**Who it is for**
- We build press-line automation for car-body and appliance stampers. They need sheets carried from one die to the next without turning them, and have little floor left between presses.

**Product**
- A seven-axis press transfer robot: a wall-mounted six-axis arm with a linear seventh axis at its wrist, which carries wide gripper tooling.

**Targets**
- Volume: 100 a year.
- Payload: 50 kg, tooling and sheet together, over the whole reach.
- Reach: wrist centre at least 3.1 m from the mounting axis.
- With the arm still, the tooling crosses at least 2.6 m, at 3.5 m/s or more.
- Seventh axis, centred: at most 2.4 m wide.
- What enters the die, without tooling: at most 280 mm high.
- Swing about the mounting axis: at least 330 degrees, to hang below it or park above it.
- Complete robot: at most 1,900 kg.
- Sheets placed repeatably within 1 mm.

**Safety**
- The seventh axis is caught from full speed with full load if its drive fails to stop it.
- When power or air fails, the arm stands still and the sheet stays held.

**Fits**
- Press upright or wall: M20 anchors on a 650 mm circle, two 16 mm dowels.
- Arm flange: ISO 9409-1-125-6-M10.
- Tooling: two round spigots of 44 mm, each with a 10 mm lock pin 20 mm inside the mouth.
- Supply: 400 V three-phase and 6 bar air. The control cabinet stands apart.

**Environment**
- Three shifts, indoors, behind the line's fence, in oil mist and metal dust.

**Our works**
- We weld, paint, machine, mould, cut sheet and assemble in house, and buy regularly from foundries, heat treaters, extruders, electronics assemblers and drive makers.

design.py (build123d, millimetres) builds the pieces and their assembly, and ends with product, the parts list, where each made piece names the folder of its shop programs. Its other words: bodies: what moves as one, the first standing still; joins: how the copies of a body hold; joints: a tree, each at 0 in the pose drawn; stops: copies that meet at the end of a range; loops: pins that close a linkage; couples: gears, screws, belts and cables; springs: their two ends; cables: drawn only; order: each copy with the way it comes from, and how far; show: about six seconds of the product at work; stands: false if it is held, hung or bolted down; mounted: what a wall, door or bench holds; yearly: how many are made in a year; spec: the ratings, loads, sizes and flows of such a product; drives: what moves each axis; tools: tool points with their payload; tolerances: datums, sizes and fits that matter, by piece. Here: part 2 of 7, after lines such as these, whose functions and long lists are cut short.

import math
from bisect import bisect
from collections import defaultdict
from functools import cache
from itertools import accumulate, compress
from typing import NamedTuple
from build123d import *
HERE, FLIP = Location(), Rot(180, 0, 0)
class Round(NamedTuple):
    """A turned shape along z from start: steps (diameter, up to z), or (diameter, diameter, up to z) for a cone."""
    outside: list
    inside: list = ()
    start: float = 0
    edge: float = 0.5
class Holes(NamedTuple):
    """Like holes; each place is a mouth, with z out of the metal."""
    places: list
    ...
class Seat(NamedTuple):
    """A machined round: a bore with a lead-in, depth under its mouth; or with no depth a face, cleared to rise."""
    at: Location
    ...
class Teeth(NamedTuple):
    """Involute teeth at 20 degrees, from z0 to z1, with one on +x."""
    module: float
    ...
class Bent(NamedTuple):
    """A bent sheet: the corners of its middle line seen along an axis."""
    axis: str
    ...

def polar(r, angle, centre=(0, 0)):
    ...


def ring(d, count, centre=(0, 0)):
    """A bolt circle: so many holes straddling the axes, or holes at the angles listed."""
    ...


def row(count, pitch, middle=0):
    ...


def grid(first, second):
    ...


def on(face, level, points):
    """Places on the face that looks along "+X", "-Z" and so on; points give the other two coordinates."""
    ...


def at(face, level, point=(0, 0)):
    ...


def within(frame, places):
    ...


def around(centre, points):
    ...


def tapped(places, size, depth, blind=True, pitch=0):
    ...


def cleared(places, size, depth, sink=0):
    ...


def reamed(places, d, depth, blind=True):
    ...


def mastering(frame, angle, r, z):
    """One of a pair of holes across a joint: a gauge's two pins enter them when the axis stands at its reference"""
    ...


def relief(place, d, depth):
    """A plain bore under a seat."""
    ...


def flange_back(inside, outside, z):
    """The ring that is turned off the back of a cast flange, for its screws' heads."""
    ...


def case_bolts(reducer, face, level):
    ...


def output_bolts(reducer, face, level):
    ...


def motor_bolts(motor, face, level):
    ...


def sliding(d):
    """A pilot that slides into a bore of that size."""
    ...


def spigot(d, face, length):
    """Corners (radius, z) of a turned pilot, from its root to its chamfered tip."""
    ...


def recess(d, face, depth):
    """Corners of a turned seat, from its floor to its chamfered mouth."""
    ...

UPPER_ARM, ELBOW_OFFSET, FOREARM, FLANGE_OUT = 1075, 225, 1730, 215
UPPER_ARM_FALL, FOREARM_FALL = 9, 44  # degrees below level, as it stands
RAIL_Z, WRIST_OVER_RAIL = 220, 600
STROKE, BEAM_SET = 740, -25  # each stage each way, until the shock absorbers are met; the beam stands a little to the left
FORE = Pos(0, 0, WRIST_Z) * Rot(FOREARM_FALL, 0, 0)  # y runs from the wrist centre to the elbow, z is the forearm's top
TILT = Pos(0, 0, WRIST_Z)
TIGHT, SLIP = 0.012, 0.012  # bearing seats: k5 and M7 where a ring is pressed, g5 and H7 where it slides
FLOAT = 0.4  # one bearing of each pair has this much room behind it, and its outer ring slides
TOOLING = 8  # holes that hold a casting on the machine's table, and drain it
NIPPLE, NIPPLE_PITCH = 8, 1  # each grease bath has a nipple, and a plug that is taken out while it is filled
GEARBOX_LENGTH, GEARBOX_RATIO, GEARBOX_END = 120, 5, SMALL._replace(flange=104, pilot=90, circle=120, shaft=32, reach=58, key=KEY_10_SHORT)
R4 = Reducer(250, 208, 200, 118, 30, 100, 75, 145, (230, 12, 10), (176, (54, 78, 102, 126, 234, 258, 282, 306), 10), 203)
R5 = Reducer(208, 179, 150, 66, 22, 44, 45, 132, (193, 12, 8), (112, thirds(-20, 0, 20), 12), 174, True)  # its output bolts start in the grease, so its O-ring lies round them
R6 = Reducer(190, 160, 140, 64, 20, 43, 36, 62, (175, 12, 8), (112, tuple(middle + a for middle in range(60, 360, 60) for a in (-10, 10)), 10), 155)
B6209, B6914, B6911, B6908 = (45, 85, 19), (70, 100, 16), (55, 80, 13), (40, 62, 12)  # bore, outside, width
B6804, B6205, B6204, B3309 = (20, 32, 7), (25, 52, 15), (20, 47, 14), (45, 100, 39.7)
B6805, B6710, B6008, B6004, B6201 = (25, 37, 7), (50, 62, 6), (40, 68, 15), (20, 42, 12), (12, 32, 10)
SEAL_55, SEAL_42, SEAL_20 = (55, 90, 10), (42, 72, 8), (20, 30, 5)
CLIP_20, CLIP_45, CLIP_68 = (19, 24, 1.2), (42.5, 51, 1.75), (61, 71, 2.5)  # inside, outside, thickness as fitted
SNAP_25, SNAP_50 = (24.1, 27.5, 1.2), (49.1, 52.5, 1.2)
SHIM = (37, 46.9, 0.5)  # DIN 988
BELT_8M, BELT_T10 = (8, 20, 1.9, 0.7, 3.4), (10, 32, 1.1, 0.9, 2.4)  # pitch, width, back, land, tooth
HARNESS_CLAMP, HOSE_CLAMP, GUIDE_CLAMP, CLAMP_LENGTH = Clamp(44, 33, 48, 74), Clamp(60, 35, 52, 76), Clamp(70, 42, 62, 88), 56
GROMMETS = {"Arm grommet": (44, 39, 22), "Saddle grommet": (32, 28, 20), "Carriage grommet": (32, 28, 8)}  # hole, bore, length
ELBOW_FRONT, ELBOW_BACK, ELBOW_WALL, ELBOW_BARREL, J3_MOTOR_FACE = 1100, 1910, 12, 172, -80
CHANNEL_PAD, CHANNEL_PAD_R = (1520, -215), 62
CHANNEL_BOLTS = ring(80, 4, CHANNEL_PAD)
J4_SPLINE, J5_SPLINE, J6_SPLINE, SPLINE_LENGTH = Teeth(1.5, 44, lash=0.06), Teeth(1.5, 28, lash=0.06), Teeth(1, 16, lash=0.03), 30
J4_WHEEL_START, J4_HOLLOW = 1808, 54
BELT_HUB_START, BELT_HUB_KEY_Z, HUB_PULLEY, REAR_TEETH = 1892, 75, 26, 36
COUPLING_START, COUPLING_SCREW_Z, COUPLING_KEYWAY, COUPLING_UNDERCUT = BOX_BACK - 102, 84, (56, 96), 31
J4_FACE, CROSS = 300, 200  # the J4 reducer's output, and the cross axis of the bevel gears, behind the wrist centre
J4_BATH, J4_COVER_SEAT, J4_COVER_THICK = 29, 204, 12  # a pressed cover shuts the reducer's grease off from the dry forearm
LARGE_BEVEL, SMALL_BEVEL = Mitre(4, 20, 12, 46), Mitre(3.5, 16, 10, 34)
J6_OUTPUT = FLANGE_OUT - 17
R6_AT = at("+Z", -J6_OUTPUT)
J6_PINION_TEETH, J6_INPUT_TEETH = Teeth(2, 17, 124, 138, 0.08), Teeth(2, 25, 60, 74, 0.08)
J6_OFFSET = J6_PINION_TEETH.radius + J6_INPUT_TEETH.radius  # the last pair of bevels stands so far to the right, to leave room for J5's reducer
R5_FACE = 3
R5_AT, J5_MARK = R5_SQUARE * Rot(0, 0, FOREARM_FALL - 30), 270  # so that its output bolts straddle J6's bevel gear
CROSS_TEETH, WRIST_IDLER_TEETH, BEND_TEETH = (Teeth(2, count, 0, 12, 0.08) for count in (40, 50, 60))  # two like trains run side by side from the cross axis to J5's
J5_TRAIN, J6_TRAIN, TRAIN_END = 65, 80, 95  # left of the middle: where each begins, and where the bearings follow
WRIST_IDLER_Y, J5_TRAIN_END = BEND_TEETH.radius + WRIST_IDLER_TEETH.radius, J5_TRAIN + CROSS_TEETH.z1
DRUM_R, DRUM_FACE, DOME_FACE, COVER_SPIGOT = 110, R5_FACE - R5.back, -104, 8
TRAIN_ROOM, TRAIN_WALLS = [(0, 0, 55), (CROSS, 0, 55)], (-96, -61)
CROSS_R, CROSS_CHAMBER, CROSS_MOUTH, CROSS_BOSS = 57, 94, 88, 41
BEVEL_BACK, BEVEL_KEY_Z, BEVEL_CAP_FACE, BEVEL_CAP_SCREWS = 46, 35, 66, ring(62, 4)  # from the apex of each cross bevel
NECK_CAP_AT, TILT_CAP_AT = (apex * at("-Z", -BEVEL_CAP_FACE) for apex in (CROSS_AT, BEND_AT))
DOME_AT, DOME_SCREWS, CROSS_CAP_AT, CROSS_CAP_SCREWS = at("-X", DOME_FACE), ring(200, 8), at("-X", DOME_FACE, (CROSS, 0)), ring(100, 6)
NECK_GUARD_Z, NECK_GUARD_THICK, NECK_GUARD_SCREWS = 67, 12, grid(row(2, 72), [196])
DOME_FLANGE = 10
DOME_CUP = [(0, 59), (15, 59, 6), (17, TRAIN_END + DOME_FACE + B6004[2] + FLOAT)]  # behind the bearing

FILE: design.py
DOME_BORE, DOME_SPIGOT = recess(B6004[1], -COVER_SPIGOT, DOME_CUP[-1][1] + COVER_SPIGOT), spigot(R5.spigot, 0, -COVER_SPIGOT)[::-1]
DOME_HOLES = [cleared(on("+Z", DOME_FLANGE + 2, DOME_SCREWS), 6, DOME_FLANGE + 2, 3)]
CROSS_CAP = Round([(sliding(CROSS_MOUTH), 0), (112, 6), (84, 70, 11)], [(B6004[1], DOME_CUP[-1][1]), (36, 6)], -COVER_SPIGOT, 0.8)
CROSS_CAP_HOLES = [cleared(on("+Z", 6, CROSS_CAP_SCREWS), 5, 6)]
BEVEL_CAP = Round([(sliding(B6204[1]), 0), (76, 6)], [(39, -2)], BEVEL_BACK + B6204[2] + SHIM[2] - BEVEL_CAP_FACE)  # shims under its spigot set the bevels' mesh
BEVEL_CAP_HOLES = [cleared(on("+Z", 6, BEVEL_CAP_SCREWS), 5, 6)]
CROSS_BEVEL = [(32, BEVEL_BACK)], [(B6204[0], BEVEL_BACK)]  # its hub, and its bore
CLUSTER_TEETH = CROSS_TEETH._replace(z0=J5_TRAIN, z1=J5_TRAIN_END)  # J5's bevel and spur are one, and run on two bearings on J6's cross shaft
CLUSTER = [(58, J5_TRAIN), (CROSS_TEETH.tip, J5_TRAIN_END)], [(B6004[1] - TIGHT, LARGE_BEVEL.back), (36, J5_TRAIN), (B6004[1] - TIGHT, J5_TRAIN_END)]
CROSS_PINION, BEND_WHEEL = (Round([(32, 0), (teeth.tip, teeth.z1), (32, TRAIN_END - J6_TRAIN)], [(B6004[0], TRAIN_END - J6_TRAIN)], J5_TRAIN_END - J6_TRAIN) for teeth in (CROSS_TEETH, BEND_TEETH))
J5_HUB, J5_HOLLOW, SPUR_KEY_Z = 38, 26, (J5_TRAIN_END + TRAIN_END) / 2
J5_WHEEL = Round([(52, 0), (BEND_TEETH.tip, BEND_TEETH.z1)], [(J5_HUB - 0.03, BEND_TEETH.z1)], -8)  # shrunk on, over its key
WRIST_IDLER = Round([(WRIST_IDLER_TEETH.tip, WRIST_IDLER_TEETH.z1)], [(B6201[1] - TIGHT, B6201[2]), (27, WRIST_IDLER_TEETH.z1)])
SHAFT_BODY = 24  # between the seats of cross shaft and bend shaft
J6_BEVEL_AT, J6_BEARINGS = at("-Z", 0, (J6_OFFSET, 0)), (38, 90)
J6_CLIP = J6_BEARINGS[1] + B6008[2]
J6_BEVEL_SHANK = [(46, J6_BEARINGS[0]), (B6008[0] + TIGHT, J6_CLIP), (28, J6_PINION_TEETH.z0), (J6_PINION_TEETH.tip, J6_PINION_TEETH.z1)]
SPACERS = {  # bore, outside, length
    "Cluster spacer": (20.2, 25, J5_TRAIN - LARGE_BEVEL.back), "Bevel spacer": (40.2, 46, J6_BEARINGS[1] - J6_BEARINGS[0] - B6908[2]),
    "Idler washer": (12.2, 17, J6_TRAIN - J5_TRAIN_END), "Idler spacer": (12.2, 17, 5),
    "Idler backing ring": (12.2, 17, J5_TRAIN_END - B6201[2] + TRAIN_WALLS[1]),  # it bears on the cast inner wall
}
NECK_BEARING = J4_FACE - CROSS - B3309[2]
J5_PINION_SHANK = [(SEAL_55[0], NECK_BEARING), (45 + TIGHT, 100), (CLIP_45[0], 101.85), (45, 105), (37.5, 119), (J5_SPLINE.tip, 149)]
J5_PINION_BORE = [(B6804[1], 43), (SEAL_20[1], 49), (28, 142), (B6804[1] - TIGHT, 149)]
J6_PINION_SHANK = [(23, 36), (20 + TIGHT, 50), (19.6, 140), (20 - SLIP, 149), (CLIP_20[0], 150.3), (20 - SLIP, 153), (13, 164), (J6_SPLINE.tip, 194)]
J4_SEAL_LAND = R4.back + J4_BATH + J4_COVER_THICK + 2
J4_INPUT_SPLINE, J4_FRONT_SEAL = J4_SEAL_LAND + 14, 8
STEADY_Y = 1130  # a bearing between each two tubes at mid-length keeps them from whirling: it sits on a tolerance ring in a ground seat of the inner one, and in a rubber ring in the outer
STEADIES = {"inner": ("6805", B6805, SNAP_25), "middle": ("6710", B6710, SNAP_50)}
STEADY_RELIEF = 0.4  # ahead of that seat, tube, weld and sleeve are this much under the bearing's bore
CUSHIONS, CUSHION_LIP = {"inner": (B6805[1], 42.5, B6805[2]), "middle": (B6710[1], 65.4, B6710[2])}, 1.5  # bore, outside and width of the rubber rings
TUBES = {  # outside, bore, spline, and where its two splines begin
    "outer": (75, 65, J4_SPLINE, J4_FACE + J4_INPUT_SPLINE, J4_WHEEL_START + SPLINE_LENGTH),
    "middle": (B6710[0], 42, J5_SPLINE, CROSS + J5_PINION_SHANK[-2][1], BELT_HUB_START + SPLINE_LENGTH),
    "inner": (B6805[0], 15, J6_SPLINE, CROSS + J6_PINION_SHANK[-2][1], COUPLING_START + SPLINE_LENGTH),
}
R6_SEAT = R6.back - J6_OUTPUT
TILT_LEFT, TILT_RIGHT, TILT_RING, TILT_R, TILT_FLAT = R5_FACE - 4, J6_OFFSET + BEVEL_CAP_FACE, 81, R6.flange / 2 + 2, -5
TILT_HEAD = [(0, -10), (TILT_RING, -10), (TILT_RING, 18, 4), (68, 33, 4), (51, 38, 8), (46, TILT_RIGHT + 8), (0, TILT_RIGHT + 8)]  # about J5: radius, x, fillet
TILT_FOOT = [(0, R6_SEAT - 8), (TILT_R, R6_SEAT - 8), (TILT_R, -138, 3), (70, -DRUM_R - 4, 8), (0, -DRUM_R - 2)]  # about J6; its shoulder passes under the housing
TILT_DRUM = [(0, -142), (TILT_R - 1, -142), (TILT_R - 1, -40, 12), (0, -34)]  # with a flat that passes J5's reducer
TILT_CORE, BEVEL_ROOM, J6_CEILING, TILT_WALL = 28, 34, -121, 12
GUARD_R, GUARD_THICK, GUARD_SCREWS = 116, 12, grid((12, 82), [-32])
TILT_CUTS = [
    Seat(at("-X", TILT_LEFT), 170), Seat(at("-X", TILT_LEFT), R5.output, 4),
    Seat(TILT_CAP_AT, 104), Seat(TILT_CAP_AT, B6204[1], BEVEL_CAP_FACE - BEVEL_BACK + 3),
    Seat(at("-Z", R6_SEAT), 220), Seat(at("-Z", R6_SEAT), R6.spigot, 22), relief(at("-Z", R6_SEAT + 22), 132, J6_CEILING - R6_SEAT - 22),
]
J6_GROOVE = J6_CLIP + CLIP_68[2] + 0.15
J6_BEVEL_CUTS = [
    Seat(J6_BEVEL_AT * Pos(0, 0, -J6_CEILING), 73, rise=13), Seat(J6_BEVEL_AT * Pos(0, 0, -J6_CEILING), B6008[1], -J6_CEILING - J6_GROOVE),
    *[relief(J6_BEVEL_AT * Pos(0, 0, mouth), d, mouth - floor) for d, mouth, floor in (
        (CLIP_68[1], J6_GROOVE, J6_CLIP), (B6008[1], J6_CLIP, J6_BEARINGS[1]), (64, J6_BEARINGS[1], J6_BEARINGS[0] + B6908[2] + 2))],
    Seat(J6_BEVEL_AT * Pos(0, 0, J6_BEARINGS[0] + B6908[2] + 2), B6908[1], B6908[2] + 7),
]
R5_IN_TILT = TILT.inverse() * FORE * R5_AT
TILT_HOLES = [
    tapped(within(R5_IN_TILT, output_bolts(R5, "+Z", 0)), 12, 20),
    tapped(within(R6_AT, case_bolts(R6, "-Z", R6.back)), 8, 14),
    tapped(on("-Y", -GUARD_R, GUARD_SCREWS), 6, 15), tapped(within(TILT_CAP_AT, on("+Z", 0, BEVEL_CAP_SCREWS)), 5, 10),
    mastering(R5_IN_TILT, J5_MARK, TILT_RING, -7), mastering(R6_AT, 180, TILT_R, 51),
    Holes([Rot(0, 0, angle) * at("+X", TILT_R - 1, (0, -100)) for angle in (70, -70)], NIPPLE, TILT_WALL + 2, NIPPLE_PITCH),
]
FLANGE_BOLTS, FLANGE_DOWEL, FLANGE_PILOT = ring(125, 6), ring(125, [0]), 80  # ISO 9409-1-125-6-M10
TOOL_FLANGE, R6_DOWEL = Round([(160, 17)], [(R6.output, 0), (0, 9), (FLANGE_PILOT, 17)], -4), ring(100, [0])  # a pilot centres it, and one dowel clocks it
FLANGE_AT = R6_AT * FLIP
TOOL_FLANGE_HOLES = [
    cleared(within(FLIP, output_bolts(R6, "-Z", -17)), 10, 17, 10.5),
    tapped(on("+Z", 17, FLANGE_BOLTS), 10, 17, False), reamed(on("+Z", 17, FLANGE_DOWEL), 10, 17, False),
    reamed(on("+Z", 17, R6_DOWEL), 8, 17, False), mastering(FLIP, 180, 80, -8),
]

# ---------------------------------------------------------------- adapter, saddle and J7

RAIL = (20, 17.5, 14.6, 2000, 60, 5, (6, 9.5, 8.5))  # width, height, waist, length, pitch, screw; its hole, and counterbore with depth
LOW_RAIL = (*RAIL[:3], 1998, *RAIL[4:])
BLOCK = (63, 42, 30, 77.5, 50.5, 40, 53, 6, 10)  # flange, body, height, length, steel length, holes along and across, thread, depth
TOP_SEAT, SEAT_PAD = -RAIL[1], (24, 3)  # the rails lie on machined pads, so wide and so high, that leave the extrusion room to bow
DECK, BEAM_THICK, BEAM_LENGTH, BEAM_EDGE, BEAM_SKIN = TOP_SEAT - SEAT_PAD[1], 30, 2000, 262, 4
KEEL, BEAM_MIDDLE = DECK - BEAM_THICK, DECK - BEAM_THICK / 2
LOW_SEAT = KEEL - SEAT_PAD[1]
TOP_RAILS, LOW_RAILS, BLOCKS_X = row(2, 490), row(2, 260), row(2, 340)
BLOCK_PAD, PAD_DEPTH = (66, 9.5), 0.5  # each block's seat is milled into the rolled plate: its size and corners
SADDLE_UNDER, SADDLE_THICK, SADDLE_HALF, SADDLE_FRONT, SADDLE_BACK = TOP_SEAT + BLOCK[2] - PAD_DEPTH, 20, 225, -280, 280
SADDLE_TOP = SADDLE_UNDER + SADDLE_THICK
ADAPTER_LENGTH, STAND_BOLTS, STAND_PILOT = 160, ring(204, 8), 160
STAND_LENGTH = WRIST_OVER_RAIL - FLANGE_OUT - ADAPTER_LENGTH - SADDLE_TOP
ADAPTER_RIM, ADAPTER_SLANT, ADAPTER_SEAT = 25, 6.5, 160.12  # its collar pilots on the tool flange's rim, and falls to the left, where the mastering hole lies
ADAPTER_OUTSIDE = [(94, -ADAPTER_RIM), (94, 6, 3), (81, 20, 8), (87, 88, 200), (103, 131, 4), (113, 135, 3), (113, ADAPTER_LENGTH)]
ADAPTER_INSIDE = [(76, ADAPTER_LENGTH - 6), (76, 140, 4), (88, 122, 8), (77, 88, 100), (73, 20, 3), (22, 17, 3), (22, 0)]
ADAPTER_COLLAR, ADAPTER_BORE = recess(ADAPTER_SEAT, -ADAPTER_RIM, ADAPTER_RIM), recess(STAND_PILOT, ADAPTER_LENGTH, -6)[::-1]
ADAPTER_HOLES = [cleared(on("+Z", 21, FLANGE_BOLTS), 10, 21, 5), reamed(on("-Z", 0, FLANGE_DOWEL), 10, 11), tapped(on("+Z", ADAPTER_LENGTH, STAND_BOLTS), 10, 19)]
ADAPTER_TOOLING = [Holes(on("-Z", 0, ring(76, 2)), TOOLING, 20)]
STAND_FLANGE, STAND_LANE = 18, 110
STAND_BACK = flange_back(184, 230, STAND_LENGTH - STAND_FLANGE)
STAND_OUTSIDE = [(113, 0), (113, 19, 3), (80, 23, 8), (80, STAND_LENGTH - 23, 8), (113, STAND_LENGTH - 19, 3), (113, STAND_LENGTH)]
STAND_SPIGOTS = spigot(STAND_PILOT, 0, -5)[::-1], spigot(STAND_PILOT, STAND_LENGTH, 5)
STAND_INSIDE = [(72, STAND_LENGTH + 5), (72, -5)]
STAND_HOLES = [tapped(on("-Z", 0, STAND_BOLTS), 10, 22, False), cleared(on("+Z", STAND_LENGTH, STAND_BOLTS), 10, STAND_FLANGE)]
RACK_Y, RACK_SIZE, RACK_SEAT, RACK_TEETH, RACK_SCREWS = 298, 30, -4, 177, row(11, 156)
J7_PINION_TEETH, J7_TEETH = Teeth(3, 24, 22, 53, 0.04), Teeth(3, 70, 20, 50, 0.04)
RACK_PITCH, RACK_LENGTH = math.pi * J7_TEETH.module, 1660
RACK_X = -RACK_PITCH  # toward the wheel, which stays in mesh through the overtravel
RACK_LINE = RACK_SEAT + RACK_SIZE - J7_TEETH.module
J7_WHEEL_AT = (-50, RACK_LINE + J7_TEETH.radius)
J7_MOTOR = polar(J7_TEETH.radius + J7_PINION_TEETH.radius, 115, J7_WHEEL_AT)
RACK_HOLES = [tapped(on("-Z", 0, grid(RACK_SCREWS, [0])), 8, 14.5)]
J7_PINION = Round([(50, J7_PINION_TEETH.z0), (J7_PINION_TEETH.tip, 53)], [(GEARBOX_END.shaft - 0.03, 53)])  # shrunk on, over its key
J7_WHEEL = Round([(25 + TIGHT, 15), (32, J7_TEETH.z0), (J7_TEETH.tip, J7_TEETH.z1), (32, 58), (25 + TIGHT, 73)])
J7_WHEEL_HOLES = [Holes(on("+Z", J7_TEETH.z1, ring(124, 6)), 48, 30)]
CASE_FRONT, CASE_FLOOR, CASE_BACK, LID_BACK = 254, 278, 321, 341
MESH_SHIM = 3  # it is lapped to suit, to set the wheel into the rack; with the screws of the case's foot slack, it draws out forward by its tab
CASE_SOLE, CASE_ENDS = SADDLE_TOP + MESH_SHIM, (-172, 72)
DRIVE_CASE = [*[(x, CASE_SOLE + 8, 8) for x in CASE_ENDS], (*J7_WHEEL_AT, 125), *[(J7_MOTOR[0] + x, J7_MOTOR[1] + 38, 16) for x in (38, -38)]]
DRIVE_ROOM = [(J7_WHEEL_AT[0], 60, 100), (*J7_WHEEL_AT, 112), (*J7_MOTOR, 43), (*J7_WHEEL_AT, 112)]
LID_SCREWS = [(-170, 60), (-165.5, 155), (-160.5, 225), (-50, 283), (14, 228), (69, 135), (68, 55)]
LID_DOWELS = [(-167, 95), (68, 95)]
PINION_CAP_AT, PINION_CAP_SCREWS, PINION_WINDOW = at("-Y", CASE_FRONT, J7_MOTOR), ring(92, 4), 72  # under the cap, the mesh is checked

PINION_CAP = Round([(sliding(PINION_WINDOW), 0), (104, 6), (80, 60, 30)], [(52, 22)], -4, 1)
PINION_CAP_HOLES = [cleared(on("+Z", 6, PINION_CAP_SCREWS), 5, 6)]
LUBRICATOR_AT = at("-Y", CASE_FRONT, polar(J7_TEETH.radius - 3, 20, J7_WHEEL_AT))  # it greases the wheel's teeth, and they the rack
FOOT_FRONT, FOOT_THICK, FOOT_LINE, FOOT_MIDDLE = 224, 16, 242, -32  # the case's foot is screwed down from above, and rises and falls on two dowels
CASE_FOOT = row(2, 200, FOOT_MIDDLE), (CASE_SOLE, CASE_SOLE + FOOT_THICK)
FOOT_SCREWS, FOOT_DOWELS = grid(row(4, 56, FOOT_MIDDLE), [FOOT_LINE]), grid(row(2, 112, FOOT_MIDDLE), [FOOT_LINE])
FOOT_HOLES = [cleared(on("+Z", CASE_SOLE + FOOT_THICK, FOOT_SCREWS), 8, FOOT_THICK), reamed(on("-Z", CASE_SOLE, FOOT_DOWELS), 10, FOOT_THICK, False)]
SADDLE_DOWELS = reamed(on("+Z", SADDLE_TOP, FOOT_DOWELS), 10, 12)
SHIM_SLOT, SHIM_TAB = 11, (row(2, 30, FOOT_MIDDLE), (FOOT_FRONT - 20, FOOT_FRONT + 5))
CASE_CUTS = [Seat(at("+Y", CASE_FLOOR, J7_WHEEL_AT), B6205[1], B6205[2]), relief(at("+Y", CASE_FLOOR - B6205[2], J7_WHEEL_AT), 44, 2),
             Seat(at("+Y", CASE_FLOOR, J7_MOTOR), PINION_WINDOW, CASE_FLOOR - CASE_FRONT + 1, lead_in=False)]
CASE_HOLES = [tapped(within(PINION_CAP_AT, on("+Z", 0, PINION_CAP_SCREWS)), 5, 12), tapped([LUBRICATOR_AT], 10, CASE_FLOOR - CASE_FRONT, False, 1),
              tapped(on("+Y", CASE_BACK, LID_SCREWS), 5, 14), *FOOT_HOLES, reamed(on("+Y", CASE_BACK, LID_DOWELS), 6, 8)]
LID_CUTS = [Seat(at("-Y", CASE_BACK, J7_WHEEL_AT), B6205[1], B6205[2] + FLOAT), relief(at("-Y", CASE_BACK + B6205[2] + FLOAT, J7_WHEEL_AT), 44, 2),
            Seat(at("-Y", CASE_BACK, J7_MOTOR), GEARBOX_END.pilot, 21)]
GEARBOX_AT = at("-Y", LID_BACK, J7_MOTOR)
LID_HOLES = [cleared(on("+Y", LID_BACK, LID_SCREWS), 5, 20, 6), tapped(within(GEARBOX_AT, motor_bolts(GEARBOX_END, "-Z", 0)), 8, 20, False),
             reamed(on("+Y", LID_BACK, LID_DOWELS), 6, 20, False)]
BLOCK_SCREWS = grid(row(2, BLOCK[5]), row(2, BLOCK[6]))
TOP_BLOCK_SCREWS = [p for block in grid(BLOCKS_X, TOP_RAILS) for p in around(block, BLOCK_SCREWS)]
LOW_BLOCK_SCREWS = [p for block in grid(BLOCKS_X, LOW_RAILS) for p in around(block, BLOCK_SCREWS)]
BELTS_Y, IDLER_X, IDLER_TEETH = row(2, 136), 1035, 20
BELT_CLAMP, BELT_CLAMP_SCREWS = (120, 55), grid(row(2, 80), row(2, 43))  # six teeth of each belt end
BELT_R = IDLER_TEETH * BELT_T10[0] / 2 / math.pi
BELT_BLOCK = SADDLE_UNDER - BEAM_MIDDLE - BELT_R - BELT_T10[2]
SADDLE_CLAMP_X, CARRIAGE_CLAMP_X = 149, 5
AIR_TUBE, AIR_LANES = 6, row(3, 8, 24.5)  # on each side, to the ejector, to blow off, and back to the pressure switch
SADDLE_PORTS, CARRIAGE_PORTS = (grid([x], row(2, 2 * AIR_LANES[1])) for x in (135, -110))
TUBE_CLAMP, TUBE_CLAMP_SCREWS = (24, 26, 22), grid(row(2, 14), [0])
SADDLE_TUBE_CLAMPS, CARRIAGE_TUBE_CLAMPS = ([(x + 40, y) for x, y in ports] for ports in (SADDLE_PORTS, CARRIAGE_PORTS))
STOP_Y, STOP_THICK = 130, 20
ABSORBER_D, ABSORBER_PITCH, ABSORBER_STROKE, ABSORBER_LENGTH = 33, 1.5, 50, 108  # safety shock absorbers, back to back in two lanes under the saddle
ABSORBER_THREAD, ABSORBER_NECK, ABSORBER_ROD, ABSORBER_BUTTON = 92, (30, 3), (9.5, ABSORBER_STROKE + 3), (25, ABSORBER_STROKE + 15)  # the thread's length; diameters, and how far from the body's front
ABSORBER_X, ABSORBER_Z = ABSORBER_LENGTH + 1, 2.5  # the body's front
LOCK_RING, LOCK_RING_SLOT = (ABSORBER_D, 40, 6.5), (5, 1.5)
HOLDER_X, HOLDER_THICK, HOLDER_WIDE, HOLDER_EAR, HOLDER_RING, HOLDER_SCREWS = 73.5, 25, 84, 20, 40, grid([0], row(2, 62))
HOLDER_TOP = SADDLE_UNDER + 2  # it is let into the saddle, so that a shoulder takes the blow
HOLDERS = [Pos(0, y) * end * Pos(HOLDER_X, 0) for y in row(2, 2 * STOP_Y) for end in (HERE, Rot(0, 0, 180))]
HOLDER_EARS = row(2, HOLDER_WIDE), (HOLDER_TOP - HOLDER_EAR, HOLDER_TOP)
HOLDER_HOLES = [tapped(on("+X", HOLDER_THICK / 2, [(0, ABSORBER_Z)]), ABSORBER_D, HOLDER_THICK, False, ABSORBER_PITCH), tapped(on("+Z", HOLDER_TOP, HOLDER_SCREWS), 12, HOLDER_EAR, False)]
ABSORBER_POCKETS = [  # in the saddle's underside, along each lane: what lies in it, from and to, width, floor
    ("buttons", row(2, 360), 20, SADDLE_UNDER + 4), ("bodies", row(2, 230), 30, SADDLE_UNDER + 8),
    *[("holder", row(2, HOLDER_THICK + 0.6, x), HOLDER_WIDE + 20, HOLDER_TOP) for x in row(2, 2 * HOLDER_X)],
    *[("ring", row(2, 44, x), 38, SADDLE_UNDER + 11.5) for x in row(2, 2 * HOLDER_X + LOCK_RING[2])]]
SADDLE_CLAMP_SCREWS = [p for y in BELTS_Y for p in around((SADDLE_CLAMP_X, y), BELT_CLAMP_SCREWS)]
CARRIAGE_CLAMP_SCREWS = [p for y in BELTS_Y for p in around((CARRIAGE_CLAMP_X, y), BELT_CLAMP_SCREWS)]
BELT_BLOCK_HOLES = [cleared(on("+Z", BELT_BLOCK, BELT_CLAMP_SCREWS), 5, BELT_BLOCK)]
SADDLE_WINDOWS = [*grid(row(3, 38, -152), [-150]), *grid(row(3, 38, -140), [-198])]
VALVE_FOOT = grid(row(3, 75, 25), [-158])
MANIFOLD_AT, MANIFOLD, MANIFOLD_SCREWS, MANIFOLD_PORTS = (-150, -50), (30, 60, 150), row(2, 40, -50), row(3, 36, 96)
IO_BOX_AT, IO_BOX, IO_BOX_SCREWS = (168, 168), (96, 84, 56), grid(row(2, 76), [0])
IO_GLANDS = on("-Y", -IO_BOX[1] / 2, grid(row(3, 24), [36]))
SWITCH_AT, SWITCH_THREAD, MAGNET = (120, -BEAM_EDGE), 45, (10, 10)
MAGNETS = on("-Y", -BEAM_EDGE, [(SWITCH_AT[0], DECK - 8)])  # the reference switch finds it at mid-stroke
# Work ends at 725 each way. Beyond it, a pulley fork comes under one of two overtravel switches and cuts the drives; then two safety shock absorbers
# stop the beam, from full speed if need be
FORK_START, FORK_TOP, OVERTRAVEL, LIMIT_GAP = 925, DECK + 18, 733, 2.5
LIMIT_SWITCHES, LIMIT_THREAD = on("+Z", SADDLE_TOP, grid(row(2, 2 * (FORK_START - OVERTRAVEL)), [0])), SADDLE_TOP - FORK_TOP - LIMIT_GAP
SADDLE_HOLES = [
    cleared(on("+Z", SADDLE_TOP, TOP_BLOCK_SCREWS), 6, SADDLE_THICK, 8), cleared(on("-Z", SADDLE_UNDER, STAND_BOLTS), 10, SADDLE_THICK, 10.5),
    tapped(on("+Z", SADDLE_TOP, FOOT_SCREWS), 8, SADDLE_THICK, False), cleared(on("+Z", SADDLE_TOP, SADDLE_CLAMP_SCREWS), 5, SADDLE_THICK, 6),
    tapped(on("+Z", SADDLE_TOP, VALVE_FOOT), 6, 14), cleared(on("-Z", SADDLE_UNDER, grid(MANIFOLD_AT[:1], MANIFOLD_SCREWS)), 6, SADDLE_THICK, 7),
    tapped(on("+Z", SADDLE_TOP, around(IO_BOX_AT, IO_BOX_SCREWS)), 4, 10),
    tapped([at("+Z", SADDLE_TOP, SWITCH_AT), *LIMIT_SWITCHES], 12, SADDLE_THICK, False, 1),
    cleared([place for holder in HOLDERS for place in within(holder, on("+Z", SADDLE_TOP, HOLDER_SCREWS))], 12, SADDLE_THICK, 12.5),
    cleared(on("+Z", SADDLE_TOP, [p for clamp in SADDLE_TUBE_CLAMPS for p in around(clamp, TUBE_CLAMP_SCREWS)]), 4, SADDLE_THICK),
    SADDLE_DOWELS, Holes(on("+Z", SADDLE_TOP, SADDLE_WINDOWS), 26, SADDLE_THICK), Holes(on("+Z", SADDLE_TOP, [(0, 0)]), STAND_PILOT + 0.5, SADDLE_THICK),
    Holes(on("+Z", SADDLE_TOP, SADDLE_PORTS), GROMMETS["Saddle grommet"][0], SADDLE_THICK),
]
VALVE_BRACKET = Bent("X", [(-180, SADDLE_TOP + 4), (-122, SADDLE_TOP + 4), (-122, 200)], 8, 12, -112, 250)
VALVE_BRACKET_OUTLINE = [(-90, 30), (125, 30), (125, 56), (250, 100, 10), (250, 200, 10), (-112, 200, 10), (-112, 76, 10), (-90, 56)]
VALVE_FACE, VALVE_FOOT_THICK, VALVES_AT, VALVE_SCREWS = -126, 9, (45, 135), grid(row(2, 170), row(2, 60))
VALVES_X, VALVE_PORTS = row(6, 25), (-22, 4)
WORKING_PORTS, THROTTLE = [(m, VALVE_PORTS[1 - m % 2]) for m in range(2, 6)], 30  # each has a throttle, so long; the other ports are plugged
EXHAUSTS = tapped(on("-X", -78, grid(row(2, 26), [17.5])), 10, 8, True, 1)
DISTRIBUTOR_AT, DISTRIBUTOR, DISTRIBUTOR_SCREWS = at("-Y", VALVE_FACE, (5, 76)), (104, 30, 20), grid(row(2, 116), [0])  # the four switches are plugged into it
SENSOR_PLUGS, SENSOR_PLUG = on("+Z", DISTRIBUTOR[2], grid(row(4, 24), [0])), 42
GAUGES_AT, REGULATOR_AT = grid([-86], row(3, 38, 118)), (212, 150)
REGULATOR_PLACE, REGULATOR_SCREWS = at("-Y", VALVE_FACE, REGULATOR_AT), grid(row(2, 60), [16])
REGULATOR_IN, REGULATOR_OUT = at("-Y", -9, (-32, 27)), at("+X", 22, (0, 27))  # its inlet is an elbow that looks down; the drain under its bowl stays free
VALVE_SUPPLIES, HOSE_END_AT = grid((40, 70), [115]), at("+Y", VALVE_FACE + VALVE_BRACKET.thick, (128, 152)) * Rot(0, 0, 15)
VALVE_BRACKET_HOLES = [
    cleared(on("+Z", SADDLE_TOP + VALVE_BRACKET.thick, VALVE_FOOT), 6, VALVE_BRACKET.thick),
    tapped(on("-Y", VALVE_FACE, around(VALVES_AT, VALVE_SCREWS)), 4, VALVE_BRACKET.thick, False),
    tapped(on("-Y", VALVE_FACE, GAUGES_AT), 12, VALVE_BRACKET.thick, False, 1),
    tapped(within(REGULATOR_PLACE, on("+Z", 0, REGULATOR_SCREWS)), 4, VALVE_BRACKET.thick, False),
    tapped(within(HOSE_END_AT, on("+Z", 0, HOSE_CLAMP.screws)), 6, VALVE_BRACKET.thick, False),
    tapped(within(DISTRIBUTOR_AT, on("+Z", 0, DISTRIBUTOR_SCREWS)), 4, VALVE_BRACKET.thick, False),
    Holes(on("-Y", VALVE_FACE, VALVE_SUPPLIES), 22, VALVE_BRACKET.thick),
]
MANIFOLD_HOLES = [
    tapped(on("-Z", 0, grid([0], row(2, 40))), 6, 14), Holes(on("+Z", MANIFOLD[2], [(0, 0)]), 10.5, 100, blind=True),
    tapped(on("+Z", MANIFOLD[2], [(0, 0)]), 12, 12, True, 1.5), tapped(on("-X", -MANIFOLD[0] / 2, grid([0], MANIFOLD_PORTS)), 12, 10, True, 1.5),
]
BOARD, BOARD_HOLES, BOARD_HEIGHT = (62, 66, 1.6), grid(row(2, 52), row(2, 56)), 10
VALVE_PINS, INPUT_PINS, TERMINAL_Y, INPUT_X, TERMINAL_TOP = row(8, 5), row(4, 3.5), 22, 24.5, 21  # its four terminal blocks
SWITCH_SUPPLY = [INPUT_PINS[-1] + 3.5 * k for k in (1, 2)]  # +24 V and 0 V, beside the switches' inputs

# ---------------------------------------------------------------- beam and carriage

RAIL_SCREWS, LOW_RAIL_SCREWS = row(34, RAIL[4]), row(33, RAIL[4])
BEAM_LANDS = [(-BEAM_EDGE, -237), (-139, -121), (-11, 11), (121, 139), (237, BEAM_EDGE)]  # across y, under rails, forks and skirts
LEDGE = (RACK_Y - 12, RACK_Y + 12, KEEL + 14)  # the rack's ledge: from, to, underside
SHOULDER_HIGH, SHOULDER_WIDE = 3, 6  # the rear rail of each pair is laid against a machined shoulder, and the other is set from it
TOP_SHOULDER, LOW_SHOULDER = (rails[1] - RAIL[0] / 2 for rails in (TOP_RAILS, LOW_RAILS))
BEAM_SECTION = [(-BEAM_EDGE, KEEL), (BEAM_EDGE, KEEL), (BEAM_EDGE, LEDGE[2]), (LEDGE[1], LEDGE[2]), (LEDGE[1], DECK), (-BEAM_EDGE, DECK)]
BEAM_PADS = [  # across y; and from the extruded face to the machined one
    *[(row(2, SEAT_PAD[0], y), levels) for rails, levels in ((TOP_RAILS, (DECK, TOP_SEAT)), (LOW_RAILS, (KEEL, LOW_SEAT))) for y in rails], (LEDGE[:2], (DECK, RACK_SEAT))]
BEAM_SHOULDERS = [((TOP_SHOULDER - SHOULDER_WIDE, TOP_SHOULDER), (DECK, TOP_SEAT + SHOULDER_HIGH)), ((LOW_SHOULDER - SHOULDER_WIDE, LOW_SHOULDER), (KEEL, LOW_SEAT - SHOULDER_HIGH))]
BEAM_RELIEFS = [(row(2, 1.6, y), row(2, 1.6, z)) for y, z in ((TOP_SHOULDER, TOP_SEAT), (LOW_SHOULDER, LOW_SEAT))]  # in the corner under each shoulder
BOLT_CELL = 13  # the lands that bolts only pass through are hollow
BEAM_CELLS = [*[((left[1], right[0]), (KEEL + BEAM_SKIN, DECK - BEAM_SKIN)) for left, right in zip(BEAM_LANDS, BEAM_LANDS[1:])],
              ((BEAM_EDGE - 9, LEDGE[0]), (LEDGE[2] + BEAM_SKIN, DECK - BEAM_SKIN)),
              (row(2, BOLT_CELL), (KEEL + BEAM_SKIN, DECK - BEAM_SKIN)), (row(2, BOLT_CELL, RACK_Y), (LEDGE[2] + 6, RACK_SEAT - BEAM_SKIN))]
SKIRT = Bent("X", [(-230, KEEL - 1.5), (-256.5, KEEL - 1.5), (-256.5, -106)], 3, 4, -860, 860)
SKIRT_OUTLINE, SKIRT_SCREWS = [(-860, KEEL), (-860, KEEL - 9), (-640, -106), (640, -106), (860, KEEL - 9), (860, KEEL)], grid(row(8, 240), [-243])
SKIRT_HOLES = [cleared(on("-Z", KEEL - SKIRT.thick, SKIRT_SCREWS), 6, SKIRT.thick)]
STRIKER_X = ABSORBER_X + ABSORBER_BUTTON[1] + STROKE
STRIKER_HEAD, STRIKER_HIGH, STRIKER_END, STRIKER_WIDE = STRIKER_X + 14, 30, 985, 25
STRIKER_FOOT, STRIKER_SCREWS, STRIKER_DOWEL = 20, grid((940, 972), [0]), [(956, 0)]
STRIKER_OUTLINE = [(STRIKER_X, 0), (STRIKER_END, 0), (STRIKER_END, STRIKER_FOOT, 3), (STRIKER_HEAD, STRIKER_FOOT, 3), (STRIKER_HEAD, STRIKER_HIGH, 3), (STRIKER_X, STRIKER_HIGH)]
STRIKER_HOLES = [cleared(on("+Z", STRIKER_FOOT, STRIKER_SCREWS), 10, STRIKER_FOOT), reamed(on("+Z", STRIKER_FOOT, STRIKER_DOWEL), 10, STRIKER_FOOT, False)]
STRIKERS = [Pos(0, y, DECK) * end for y in row(2, 2 * STOP_Y) for end in (HERE, Rot(0, 0, 180))]
CARRIAGE_STROKE, CARRIAGE_NOTCH = STROKE + ABSORBER_STROKE, (170, 34)  # its rubber buffers only catch the carriage if a belt breaks; the notch's floor and width
STOP_X, BUFFER = CARRIAGE_NOTCH[0] + CARRIAGE_STROKE, (30, 20, 8, 20)  # buffer: diameter, height, thread, stud
STOP_SCREWS, STOP_FOOT, BUFFER_HEIGHT = (945, 968), 16, 40
STOP_OUTLINE = [(934, 0), (BEAM_LENGTH / 2, 0), (BEAM_LENGTH / 2, 56, 4), (STOP_X + BUFFER[1], 56, 4), (STOP_X + BUFFER[1], STOP_FOOT, 3), (934, STOP_FOOT, 3)]
STOP_HOLES = [cleared(on("+Z", STOP_FOOT, grid(STOP_SCREWS, [0])), 8, STOP_FOOT), tapped(on("-X", STOP_X + BUFFER[1], [(0, BUFFER_HEIGHT)]), 8, 20, False)]
AXLE_D, AXLE_HALF, AXLE_TRAVEL, FORK_END = 20, 88, 4, IDLER_X + 27  # a screw draws each axle along its slot to tighten the belts
FORK_OUTLINE = [(FORK_START, DECK), (BEAM_LENGTH / 2, DECK), (BEAM_LENGTH / 2, BEAM_MIDDLE - 22, 4), (FORK_END, BEAM_MIDDLE - 22, 12), (FORK_END, BEAM_MIDDLE + 20, 10),
                (IDLER_X, FORK_TOP, 10), (FORK_START, FORK_TOP, 4)]
FORK_SLOT = [(x, BEAM_MIDDLE, AXLE_D / 2 + 0.2) for x in row(2, 2 * AXLE_TRAVEL, IDLER_X)]
FORK_HOLES = [tapped(on("-Z", DECK, grid(STOP_SCREWS, [0])), 8, 18, False), cleared(on("+X", FORK_END, [(0, BEAM_MIDDLE)]), 6, 14)]
AXLE = Round([(AXLE_D - 0.05, AXLE_HALF - 0.5)], [], 0.5 - AXLE_HALF)
AXLE_HOLES = [*[tapped(on(face, int(face[0] + "1") * (AXLE_HALF - 0.5), [(0, 0)]), 8, 16) for face in ("+Z", "-Z")], tapped(on("+X", AXLE_D / 2, [(0, 0)]), 6, AXLE_D, False)]
IDLER_NECK = 32
TUBE_R, GROOVE_WIDE = 32, AIR_TUBE + 0.5  # the air lines turn on the belts' own radius, each in its groove
HOSE_ROLLER = Round([*[step for k, lane in enumerate(AIR_LANES) for step in zip((68 if k else 69, 2 * TUBE_R - AIR_TUBE), row(2, GROOVE_WIDE, lane - STOP_THICK / 2))], (68, 27.5), (44, 37.5)],
                    [(IDLER_NECK + 0.3, 37.5)], 0.5, 0)
END_COVER, END_COVER_WALL, END_COVER_SCREWS = (80, 146, 45), 4, grid(row(2, 2 * STOP_Y), [0])  # length, half width, half height
END_COVER_BOSS, END_COVER_CUTS = 56, [Seat(at("-X", 0), 320)]
END_COVER_HOLES = [cleared(on("+X", END_COVER[0], END_COVER_SCREWS), 6, END_COVER[0], END_COVER[0] - END_COVER_BOSS)]
END_COVER_VENTS = [Holes(on("+Z", END_COVER[2], grid([14], [y for middle in row(2, 170) for y in row(2, 44, middle)])), 8, END_COVER_WALL + 2)]
END_PLATE, END_PLATE_SCREWS = (25, 58, 6), grid(row(2, 13), [7.5])  # a plate over each end of the top rails keeps their blocks on: width, height, thickness
END_PLATES = [end * at("+X", BEAM_LENGTH / 2, (y, KEEL)) for end in (HERE, Rot(0, 0, 180)) for y in row(2, sum(BEAM_LANDS[-1]))]
END_PLATE_HOLES = [cleared(on("+Z", END_PLATE[2], END_PLATE_SCREWS), 5, END_PLATE[2])]
DECK_PLUGS, PLUG_HOLE = grid(row(2, 1130), (-165, 98)), 30
BEAM_HOLES = [
    tapped(on("+Z", TOP_SEAT, grid(RAIL_SCREWS, TOP_RAILS)), 5, 13), tapped(on("-Z", LOW_SEAT, grid(LOW_RAIL_SCREWS, LOW_RAILS)), 5, 13),
    cleared(on("-Z", LEDGE[2], [(RACK_X + x, RACK_Y) for x in RACK_SCREWS]), 8, RACK_SEAT - LEDGE[2]),
    tapped(on("-Z", KEEL, [(x, side * y) for x, y in SKIRT_SCREWS for side in (1, -1)]), 6, 14),
    tapped([place for striker in STRIKERS for place in within(striker, on("+Z", 0, STRIKER_SCREWS))], 10, 21),
    cleared(on("+Z", DECK, [(side * x, 0) for x in STOP_SCREWS for side in (1, -1)]), 8, BEAM_THICK),
    *[tapped(on(face, int(face[0] + "1") * BEAM_LENGTH / 2, grid(LOW_RAILS, [BEAM_MIDDLE])), 6, 16) for face in ("+X", "-X")],
    tapped([place for plate in END_PLATES for place in within(plate, on("+Z", 0, END_PLATE_SCREWS))], 5, 16),
    Holes(on("+Z", DECK, DECK_PLUGS), PLUG_HOLE, BEAM_SKIN + 1),
    Holes(on("+Z", DECK, grid(row(6, 330), (-190, 190))), 8, BEAM_SKIN + 1),
    reamed(MAGNETS, MAGNET[0] + 0.03, MAGNET[1]),
    reamed([place for striker in STRIKERS for place in within(striker, on("+Z", 0, STRIKER_DOWEL))], 10, 13),
]
CARRIAGE_TOP, CARRIAGE_THICK, CARRIAGE_SIDE, CARRIAGE_LEG = LOW_SEAT - BLOCK[2] + PAD_DEPTH, 8, 190, -12
CARRIAGE_BODY = Bent("X", [(-186, -RAIL_Z), (-186, CARRIAGE_TOP - 4), (186, CARRIAGE_TOP - 4), (186, -RAIL_Z)], CARRIAGE_THICK, 12, -SADDLE_HALF, SADDLE_HALF)
CARRIAGE_DECK = 168  # half the width of the top where it has no legs
CARRIAGE_WINDOW = (62, 156), row(2, 156)  # lightens the top
CARRIAGE_OUTLINE = [(-SADDLE_HALF, CARRIAGE_TOP), (-SADDLE_HALF, -100), (CARRIAGE_LEG, -100), (CARRIAGE_LEG, -RAIL_Z, 30), (SADDLE_HALF, -RAIL_Z, 30), (SADDLE_HALF, CARRIAGE_TOP)]
COUPLER_AT, COUPLER_SCREWS = (62, -165), ring(84, 8)
COUPLER = Round([(39.6, 0), (104, 14), (64, 44), (64, 54, 50)], [(0, 8), (44, 50)], -6, 1)  # the tooling's spigot seals in it with its own O-ring, and its lock pin goes through the cross hole
COUPLER_HOLES = [cleared(on("+Z", 14, COUPLER_SCREWS), 6, 14, 6), Holes(on("+X", 32, [(0, 30)]), 10, 64), tapped(on("-Z", -6, [(0, 0)]), 12, 14, False, 1.5)]
COUPLERS = [at("-Y", -CARRIAGE_SIDE, COUPLER_AT), at("+Y", CARRIAGE_SIDE, COUPLER_AT)]
TIE_THICK, TIE_HALF, TIE_TOP = 10, CARRIAGE_SIDE - CARRIAGE_THICK, CARRIAGE_TOP - CARRIAGE_THICK  # a web on each side of the sockets boxes legs and top together
TIES_X, TIE_LEG_SCREWS, TIE_TOP_SCREWS = row(2, 124, COUPLER_AT[0]), row(3, 40, -160), (-155, -107, 107, 155)
TIE_OUTLINE = [(TIE_HALF, 4 - RAIL_Z), (TIE_HALF, TIE_TOP - 14), (TIE_HALF - 14, TIE_TOP)]
TIE_WINDOW = (106, 160), (TIE_TOP - 56, TIE_TOP - 24)  # for the vacuum hose
TIE_HOLES = [*[tapped(on(face, side * TIE_HALF, grid([0], TIE_LEG_SCREWS)), 6, 14) for face, side in (("+Y", 1), ("-Y", -1))],
             tapped(on("+Z", TIE_TOP, grid([0], TIE_TOP_SCREWS)), 6, 14), Holes(on("+X", TIE_THICK / 2, grid(row(2, 98), [TIE_TOP - 62])), 84, TIE_THICK),
             Holes(on("+X", TIE_THICK / 2, grid(row(2, 256), [TIE_TOP - 90])), 40, TIE_THICK)]
TIE_SCREWS = [*[cleared(on(face, side * CARRIAGE_SIDE, grid(TIES_X, TIE_LEG_SCREWS)), 6, CARRIAGE_THICK) for face, side in (("+Y", 1), ("-Y", -1))],
              cleared(on("+Z", CARRIAGE_TOP, grid(TIES_X, TIE_TOP_SCREWS)), 6, CARRIAGE_THICK)]
EJECTORS_AT, EJECTOR_SCREWS = grid([-72], row(2, 284)), grid(row(2, 76), [0])
EJECTOR_PLACES = on("-Z", CARRIAGE_TOP - CARRIAGE_THICK, EJECTORS_AT)
EJECTOR_AIR, EJECTOR_VACUUM = on("-X", -30, grid([13], row(3, 14, 59))), at("+X", 30, (-13, 40))
CARRIAGE_HOLES = [
    cleared(on("-Z", CARRIAGE_TOP - CARRIAGE_THICK, LOW_BLOCK_SCREWS), 6, CARRIAGE_THICK), cleared(on("-Z", CARRIAGE_TOP - CARRIAGE_THICK, CARRIAGE_CLAMP_SCREWS), 5, CARRIAGE_THICK),
    *[tapped(within(place, on("+Z", 0, COUPLER_SCREWS)), 6, CARRIAGE_THICK, False) for place in COUPLERS],
    *[tapped(within(place, on("+Z", 0, EJECTOR_SCREWS)), 5, CARRIAGE_THICK, False) for place in EJECTOR_PLACES], *TIE_SCREWS,
    cleared(on("-Z", CARRIAGE_TOP - CARRIAGE_THICK, [p for clamp in CARRIAGE_TUBE_CLAMPS for p in around(clamp, TUBE_CLAMP_SCREWS)]), 4, CARRIAGE_THICK),
    Holes(COUPLERS, 40, CARRIAGE_THICK), Holes(on("+Z", CARRIAGE_TOP, CARRIAGE_PORTS), GROMMETS["Carriage grommet"][0], CARRIAGE_THICK),
]

# ---------------------------------------------------------------- hose channel, chain and clamps

CHANNEL_X, CHANNEL_TOP, CHANNEL_Y, CHANNEL_WALL = (-222, -18), -410, (550, 1600), 5
CHANNEL_SECTION = [(x, CHANNEL_TOP + z, *r) for x, z, *r in ((-222, 0), (-222, -50, 10), (-190, -76, 10), (-50, -76, 10), (-18, -50, 10), (-18, 0), (-110, 0), (-119, 20, 4), (-155, 20, 4), (-164, 0))]
CHANNEL_CELL = [(x, CHANNEL_TOP + z, 3) for x, z in ((-217, -24), (-217, -48), (-188, -71), (-52, -71), (-23, -48), (-23, -24), (-58, -24), (-58, -5), (-112, -5), (-112, -22), (-122, -30), (-152, -30), (-160, -24))]
SPRING_WAY, SPRING_BORE, SPRING_SLOT = (-137, CHANNEL_TOP - 5), 40, 18  # in the ridge
SIDE_RAIL, SIDE_BLOCK = (34, 29, 25, 1000, 80, 8, (9, 14, 12)), (70, 70, 55, 112, 80, 50, 50, 8, 12)
SIDE_RAIL_AT = Pos(-198, 1060, CHANNEL_TOP) * Rot(0, 0, 90)
SIDE_RAIL_SCREWS, SLIDER_Y = row(13, SIDE_RAIL[4]), 1495
RAIL_STOP, RAIL_STOP_SCREW = (8.4, 18, 12), 4  # a sleeve under that screw of the rail
RAIL_STOP_AT = SIDE_RAIL_AT * Pos(SIDE_RAIL_SCREWS[RAIL_STOP_SCREW], 0, SIDE_RAIL[1])
TAKE_UP = round(SLIDER_Y - SIDE_BLOCK[3] / 2 - RAIL_STOP_AT.position.Y - RAIL_STOP[1] / 2)  # the hose that the slider pays out as the wrist turns
TAKE_UP_SPRING, TAKE_UP_FREE = (3.5, 38, 90), 1340  # wire, outside, active coils: it lifts the slider home with the forearm plumb
FINGER_Y, FINGER_THICK = (SLIDER_Y - 5, CHANNEL_Y[1] - BUFFER[1]), 10  # from the spring to the buffer
TAKE_UP_FITTED = FINGER_Y[0] - CHANNEL_Y[0]
FINGER_SCREWS, FINGER_SOLE = grid(SPRING_WAY[:1], row(2, 50, SLIDER_Y + 40)), SPRING_WAY[1] - 18
TAKE_UP_MAGNET, TAKE_UP_MAGNET_AT = (6, 3), at("-Z", FINGER_SOLE, (SPRING_WAY[0], SLIDER_Y + 40))
TAKE_UP_SWITCH_AT = at("-Z", CHANNEL_TOP - 76, (SPRING_WAY[0], SLIDER_Y + 40 - TAKE_UP + 30))  # it stops the robot before the hose comes taut
END_SCREWS = grid((-212, -28), [CHANNEL_TOP - 12])
BRACKET_Y, SHELF_TOP, SHELF_END = (1455, 1585), -125, 1750
BRACKET_THICK = 10
CHANNEL_BRACKET = Bent("Y", [(-20, CHANNEL_TOP + 5), (J3_MOTOR_FACE - 5, CHANNEL_TOP + 5), (J3_MOTOR_FACE - 5, SHELF_TOP - 5), (-262, SHELF_TOP - 5)], BRACKET_THICK, 22, BRACKET_Y[0], SHELF_END)
BRACKET_OUTLINE = [(-20, BRACKET_Y[0]), (-20, BRACKET_Y[1]), (-120, BRACKET_Y[1]), (-120, SHELF_END, 10), (-262, SHELF_END, 10), (-262, 1496, 10), (-135, 1496, 10), (-120, BRACKET_Y[0])]
BRACKET_FOOT = grid([-42], row(3, 45, CHANNEL_PAD[0]))
TRAY_FLOOR, TRAY_LIP, TRAY_SIDE, TRAY_Y = -470, -398, -252, (540, 1560)
TRAY = Bent("Y", [(TRAY_SIDE - 1.5, TRAY_LIP), (TRAY_SIDE - 1.5, TRAY_FLOOR + 1.5), (-412, TRAY_FLOOR + 1.5), (-412, TRAY_LIP), (-442, TRAY_LIP)], 3, 3, *TRAY_Y)
TRAY_SCREWS, TRAY_SLOTS = grid(row(4, 300, 1050), [CHANNEL_TOP - 14]), row(12, 80, 1050)
CHAIN_X, CHAIN_WIDE, CHAIN_HIGH, CHAIN_PITCH, CHAIN_BEND = -335, 130, 50, 60, 1223
CHAIN_LOW, CHAIN_TOP = TRAY_FLOOR + 3 + CHAIN_HIGH / 2, SHELF_TOP + CHAIN_HIGH / 2
CHAIN_LOW_SCREWS, CHAIN_TOP_SCREWS = grid(row(2, 110, CHAIN_X), [SLIDER_Y + 10]), grid(row(2, 110, CHAIN_X), [SHELF_END - 20])
TRAY_HOLES = [cleared(on("-X", TRAY_SIDE - 3, TRAY_SCREWS), 6, 3), cleared(on("-Z", TRAY_FLOOR, CHAIN_LOW_SCREWS), 6, 3)]
SLIDER_TOP, SLIDER_THICK = CHANNEL_TOP + SIDE_BLOCK[2], 8
SLIDER_FACE, SLIDER_SCREWS = SLIDER_TOP + SLIDER_THICK, grid(row(2, SIDE_BLOCK[6], -198), row(2, SIDE_BLOCK[5], SLIDER_Y))
MAST_FACE, MAST_Y = -203, 1385  # the slider's mast carries the sleeve's clamp, and an arm for the chain's moving end
MAST = Bent("Y", [(-136, SLIDER_FACE + 4), (MAST_FACE - 4, SLIDER_FACE + 4), (MAST_FACE - 4, 118)], 8, 12, *row(2, 90, MAST_Y))
MAST_FOOT, CHAIN_ARM_SCREWS = grid([-156], row(3, 30, MAST_Y)), grid(row(3, 30, MAST_Y), [-184])
SLIDER_CLAMP_AT = at("+X", MAST_FACE, (MAST_Y, 70)) * Rot(0, 0, -90)
MAST_HOLES = [cleared(on("+Z", SLIDER_FACE + MAST.thick, MAST_FOOT), 8, MAST.thick), tapped(on("+X", MAST_FACE, CHAIN_ARM_SCREWS), 8, MAST.thick, False),
              tapped(within(SLIDER_CLAMP_AT, on("+Z", 0, HOSE_CLAMP.screws)), 6, MAST.thick, False)]
CHAIN_ARM = Bent("Y", [(MAST_FACE - 12, -204), (MAST_FACE - 12, SHELF_TOP - 4), (-405, SHELF_TOP - 4)], 8, 12, MAST.low, SHELF_END)
CHAIN_ARM_OUTLINE = [(MAST_FACE, MAST.low), (MAST_FACE, MAST.high), (-250, MAST.high, 12), (-268, 1470, 20), (-268, SHELF_END, 8), (-405, SHELF_END, 8), (-405, 1700, 12), (-335, 1640, 20),
                     (-335, 1390, 30), (-290, MAST.low, 20)]

CHAIN_ARM_HOLES = [cleared(on("-X", MAST_FACE - 16, CHAIN_ARM_SCREWS), 8, CHAIN_ARM.thick), tapped(on("+Z", SHELF_TOP, CHAIN_TOP_SCREWS), 6, CHAIN_ARM.thick, False)]
SLIDER_OUTLINE = [(-125, MAST.low, 8), (-125, SLIDER_Y + 80, 8), (-160, SLIDER_Y + 80, 8), (-180, SLIDER_Y + 45, 8), (-234, SLIDER_Y + 45, 8), (-234, SLIDER_Y - 50, 8), (-205, MAST.low, 8)]
SLIDER_HOLES = [cleared(on("+Z", SLIDER_FACE, SLIDER_SCREWS), 8, SLIDER_THICK), cleared(on("+Z", SLIDER_FACE, FINGER_SCREWS), 6, SLIDER_THICK),
                tapped(on("+Z", SLIDER_FACE, MAST_FOOT), 8, SLIDER_THICK, False)]
FINGER_OUTLINE = [(FINGER_Y[0], SLIDER_TOP), (FINGER_Y[0], SPRING_WAY[1] + 13), (FINGER_Y[0] - 25, SPRING_WAY[1] + 11, 4), (FINGER_Y[0] - 25, SPRING_WAY[1] - 11, 4), (FINGER_Y[0], SPRING_WAY[1] - 13),
                  (FINGER_Y[0], FINGER_SOLE), (FINGER_Y[1], FINGER_SOLE), (FINGER_Y[1], SPRING_WAY[1] + 25), (FINGER_Y[1] - 6, SLIDER_TOP)]
FINGER_HOLES = [tapped(on("+Z", SLIDER_TOP, FINGER_SCREWS), 6, 14), Holes([TAKE_UP_MAGNET_AT], TAKE_UP_MAGNET[0] + 0.1, TAKE_UP_MAGNET[1], blind=True)]
CHANNEL_ENDS = HERE, Pos(0, CHANNEL_Y[1] - CHANNEL_Y[0] + CHANNEL_WALL)
CHANNEL_END_HOLES = [cleared(on("-Y", CHANNEL_Y[0] - CHANNEL_WALL, END_SCREWS), 6, CHANNEL_WALL), tapped(on("-Y", CHANNEL_Y[0] - CHANNEL_WALL, [SPRING_WAY]), 8, CHANNEL_WALL, False)]
CHANNEL_HOLES = [
    tapped(within(SIDE_RAIL_AT, on("+Z", 0, grid(SIDE_RAIL_SCREWS, [0]))), 8, 24, False), tapped(on("+Z", CHANNEL_TOP, BRACKET_FOOT), 10, 24, False),
    tapped(on("-X", CHANNEL_X[0], TRAY_SCREWS), 6, 14), *[tapped(on(face, y, END_SCREWS), 6, 14) for face, y in zip(("-Y", "+Y"), CHANNEL_Y)],
    tapped([TAKE_UP_SWITCH_AT], 12, CHANNEL_WALL, False, 1),
]
ELBOW_BOX, ELBOW_BOX_SCREWS = (190, 130, 110), grid(row(2, 218), [0])
ELBOW_BOX_AT = at("+Z", SHELF_TOP, (-190, 1623)) * Rot(0, 0, 90)
BRACKET_HOLES = [cleared(on("+Z", CHANNEL_TOP + BRACKET_THICK, BRACKET_FOOT), 10, BRACKET_THICK), cleared(on("-X", J3_MOTOR_FACE - BRACKET_THICK, CHANNEL_BOLTS), 12, BRACKET_THICK),
                 tapped(within(ELBOW_BOX_AT, on("+Z", 0, ELBOW_BOX_SCREWS)), 8, BRACKET_THICK, False)]
COLLAR_Y, COLLAR_WIDE, COLLAR_FLAT, COLLAR_EAR, COLLAR_GAP = 620, 56, 128, (146, 18), 1
COLLAR_SCREWS = grid([132], row(2, 30))
COLLAR_OUTLINE = [(COLLAR_EAR[0], COLLAR_GAP), (COLLAR_EAR[0], COLLAR_EAR[1], 3), (112, COLLAR_EAR[1], 10), (112, 58, 6), (50, COLLAR_FLAT, 6)]
HOSE_ARM_SCREWS = grid(row(2, 60), [0])
COLLAR_HOLES = [cleared(on("+Z", COLLAR_EAR[1], COLLAR_SCREWS), 8, COLLAR_EAR[1]), tapped(on("+Z", COLLAR_EAR[1], [(-x, y) for x, y in COLLAR_SCREWS]), 8, COLLAR_EAR[1], False),
                tapped(on("+Z", COLLAR_FLAT, HOSE_ARM_SCREWS), 8, 14)]
HOSE_ARM_THICK = 8
HOSE_ARM = [(-46, COLLAR_Y + 28, 6), (-46, COLLAR_Y - 16, 6), (4, 580, 10), (4, 490, 10), (-42, 446, 6), (-18, 380, 6), (86, 418, 6), (50, 520, 20), (46, COLLAR_Y + 28, 6)]
GUIDE_AT = at("+Z", COLLAR_FLAT + HOSE_ARM_THICK, (22, 430)) * Rot(0, 0, 200)
HOSE_ARM_HOLES = [cleared(on("+Z", COLLAR_FLAT + HOSE_ARM_THICK, [(x, COLLAR_Y) for x, _ in HOSE_ARM_SCREWS]), 8, HOSE_ARM_THICK),
                  tapped(within(GUIDE_AT, on("+Z", 0, GUIDE_CLAMP.screws)), 6, HOSE_ARM_THICK, False)]
GUIDE_TUBE, GUIDE_WALL, GUIDE_BEND, GUIDE_SOCKET = GUIDE_CLAMP.bore, 3, 180, 12  # the sleeve slides over the collar in this bend, on a coat of PTFE
GUIDE_MOUTH = [(31.5, GUIDE_SOCKET), (31.5, 22, 12), (36, 28), (0, 28)]  # the bell of the guide that holds its front end
GUIDE_END, GUIDE_CORNER = (tuple((GUIDE_AT * Pos(0, y, GUIDE_CLAMP.centre)).position) for y in (GUIDE_SOCKET, -112))
GUIDE_CORNERS = [(-106, 584, 128), GUIDE_CORNER, GUIDE_END]
GUIDE_START = Plane(GUIDE_CORNERS[0], z_dir=Vector(GUIDE_CORNERS[0]) - Vector(GUIDE_CORNER))
GUIDE_BELL = Round([(78, 4), (78, 86, 20)], [(GUIDE_TUBE - 0.1, 0), (63, 6), (63, 78, 20)], -14, 0)
# The guard's frame is parted between wrist housing and tilting body, so that J5 keeps its range
NECK_GUARD = [(108, 208, 8), (-108, 208, 10), (-108, 122, 10), (-158, 84, 10), (-150, 66, 6), (-122, 98, 6), (-79, 98, 6), (-79, 166, 10), (-52, 181, 10), (70, 181, 10), (84, 160, 6), (108, 160, 8)]
NECK_GUARD_HOLES = [cleared(on("+Z", NECK_GUARD_Z + NECK_GUARD_THICK, NECK_GUARD_SCREWS), 6, NECK_GUARD_THICK)]
GUARD_TOP, GUARD_BAR, GUARD_MIDDLE = Rot(FOREARM_FALL, 0, 0), 52, GUARD_R + GUARD_THICK / 2  # it is rolled about J5, from an upright sill to the bar over the hose
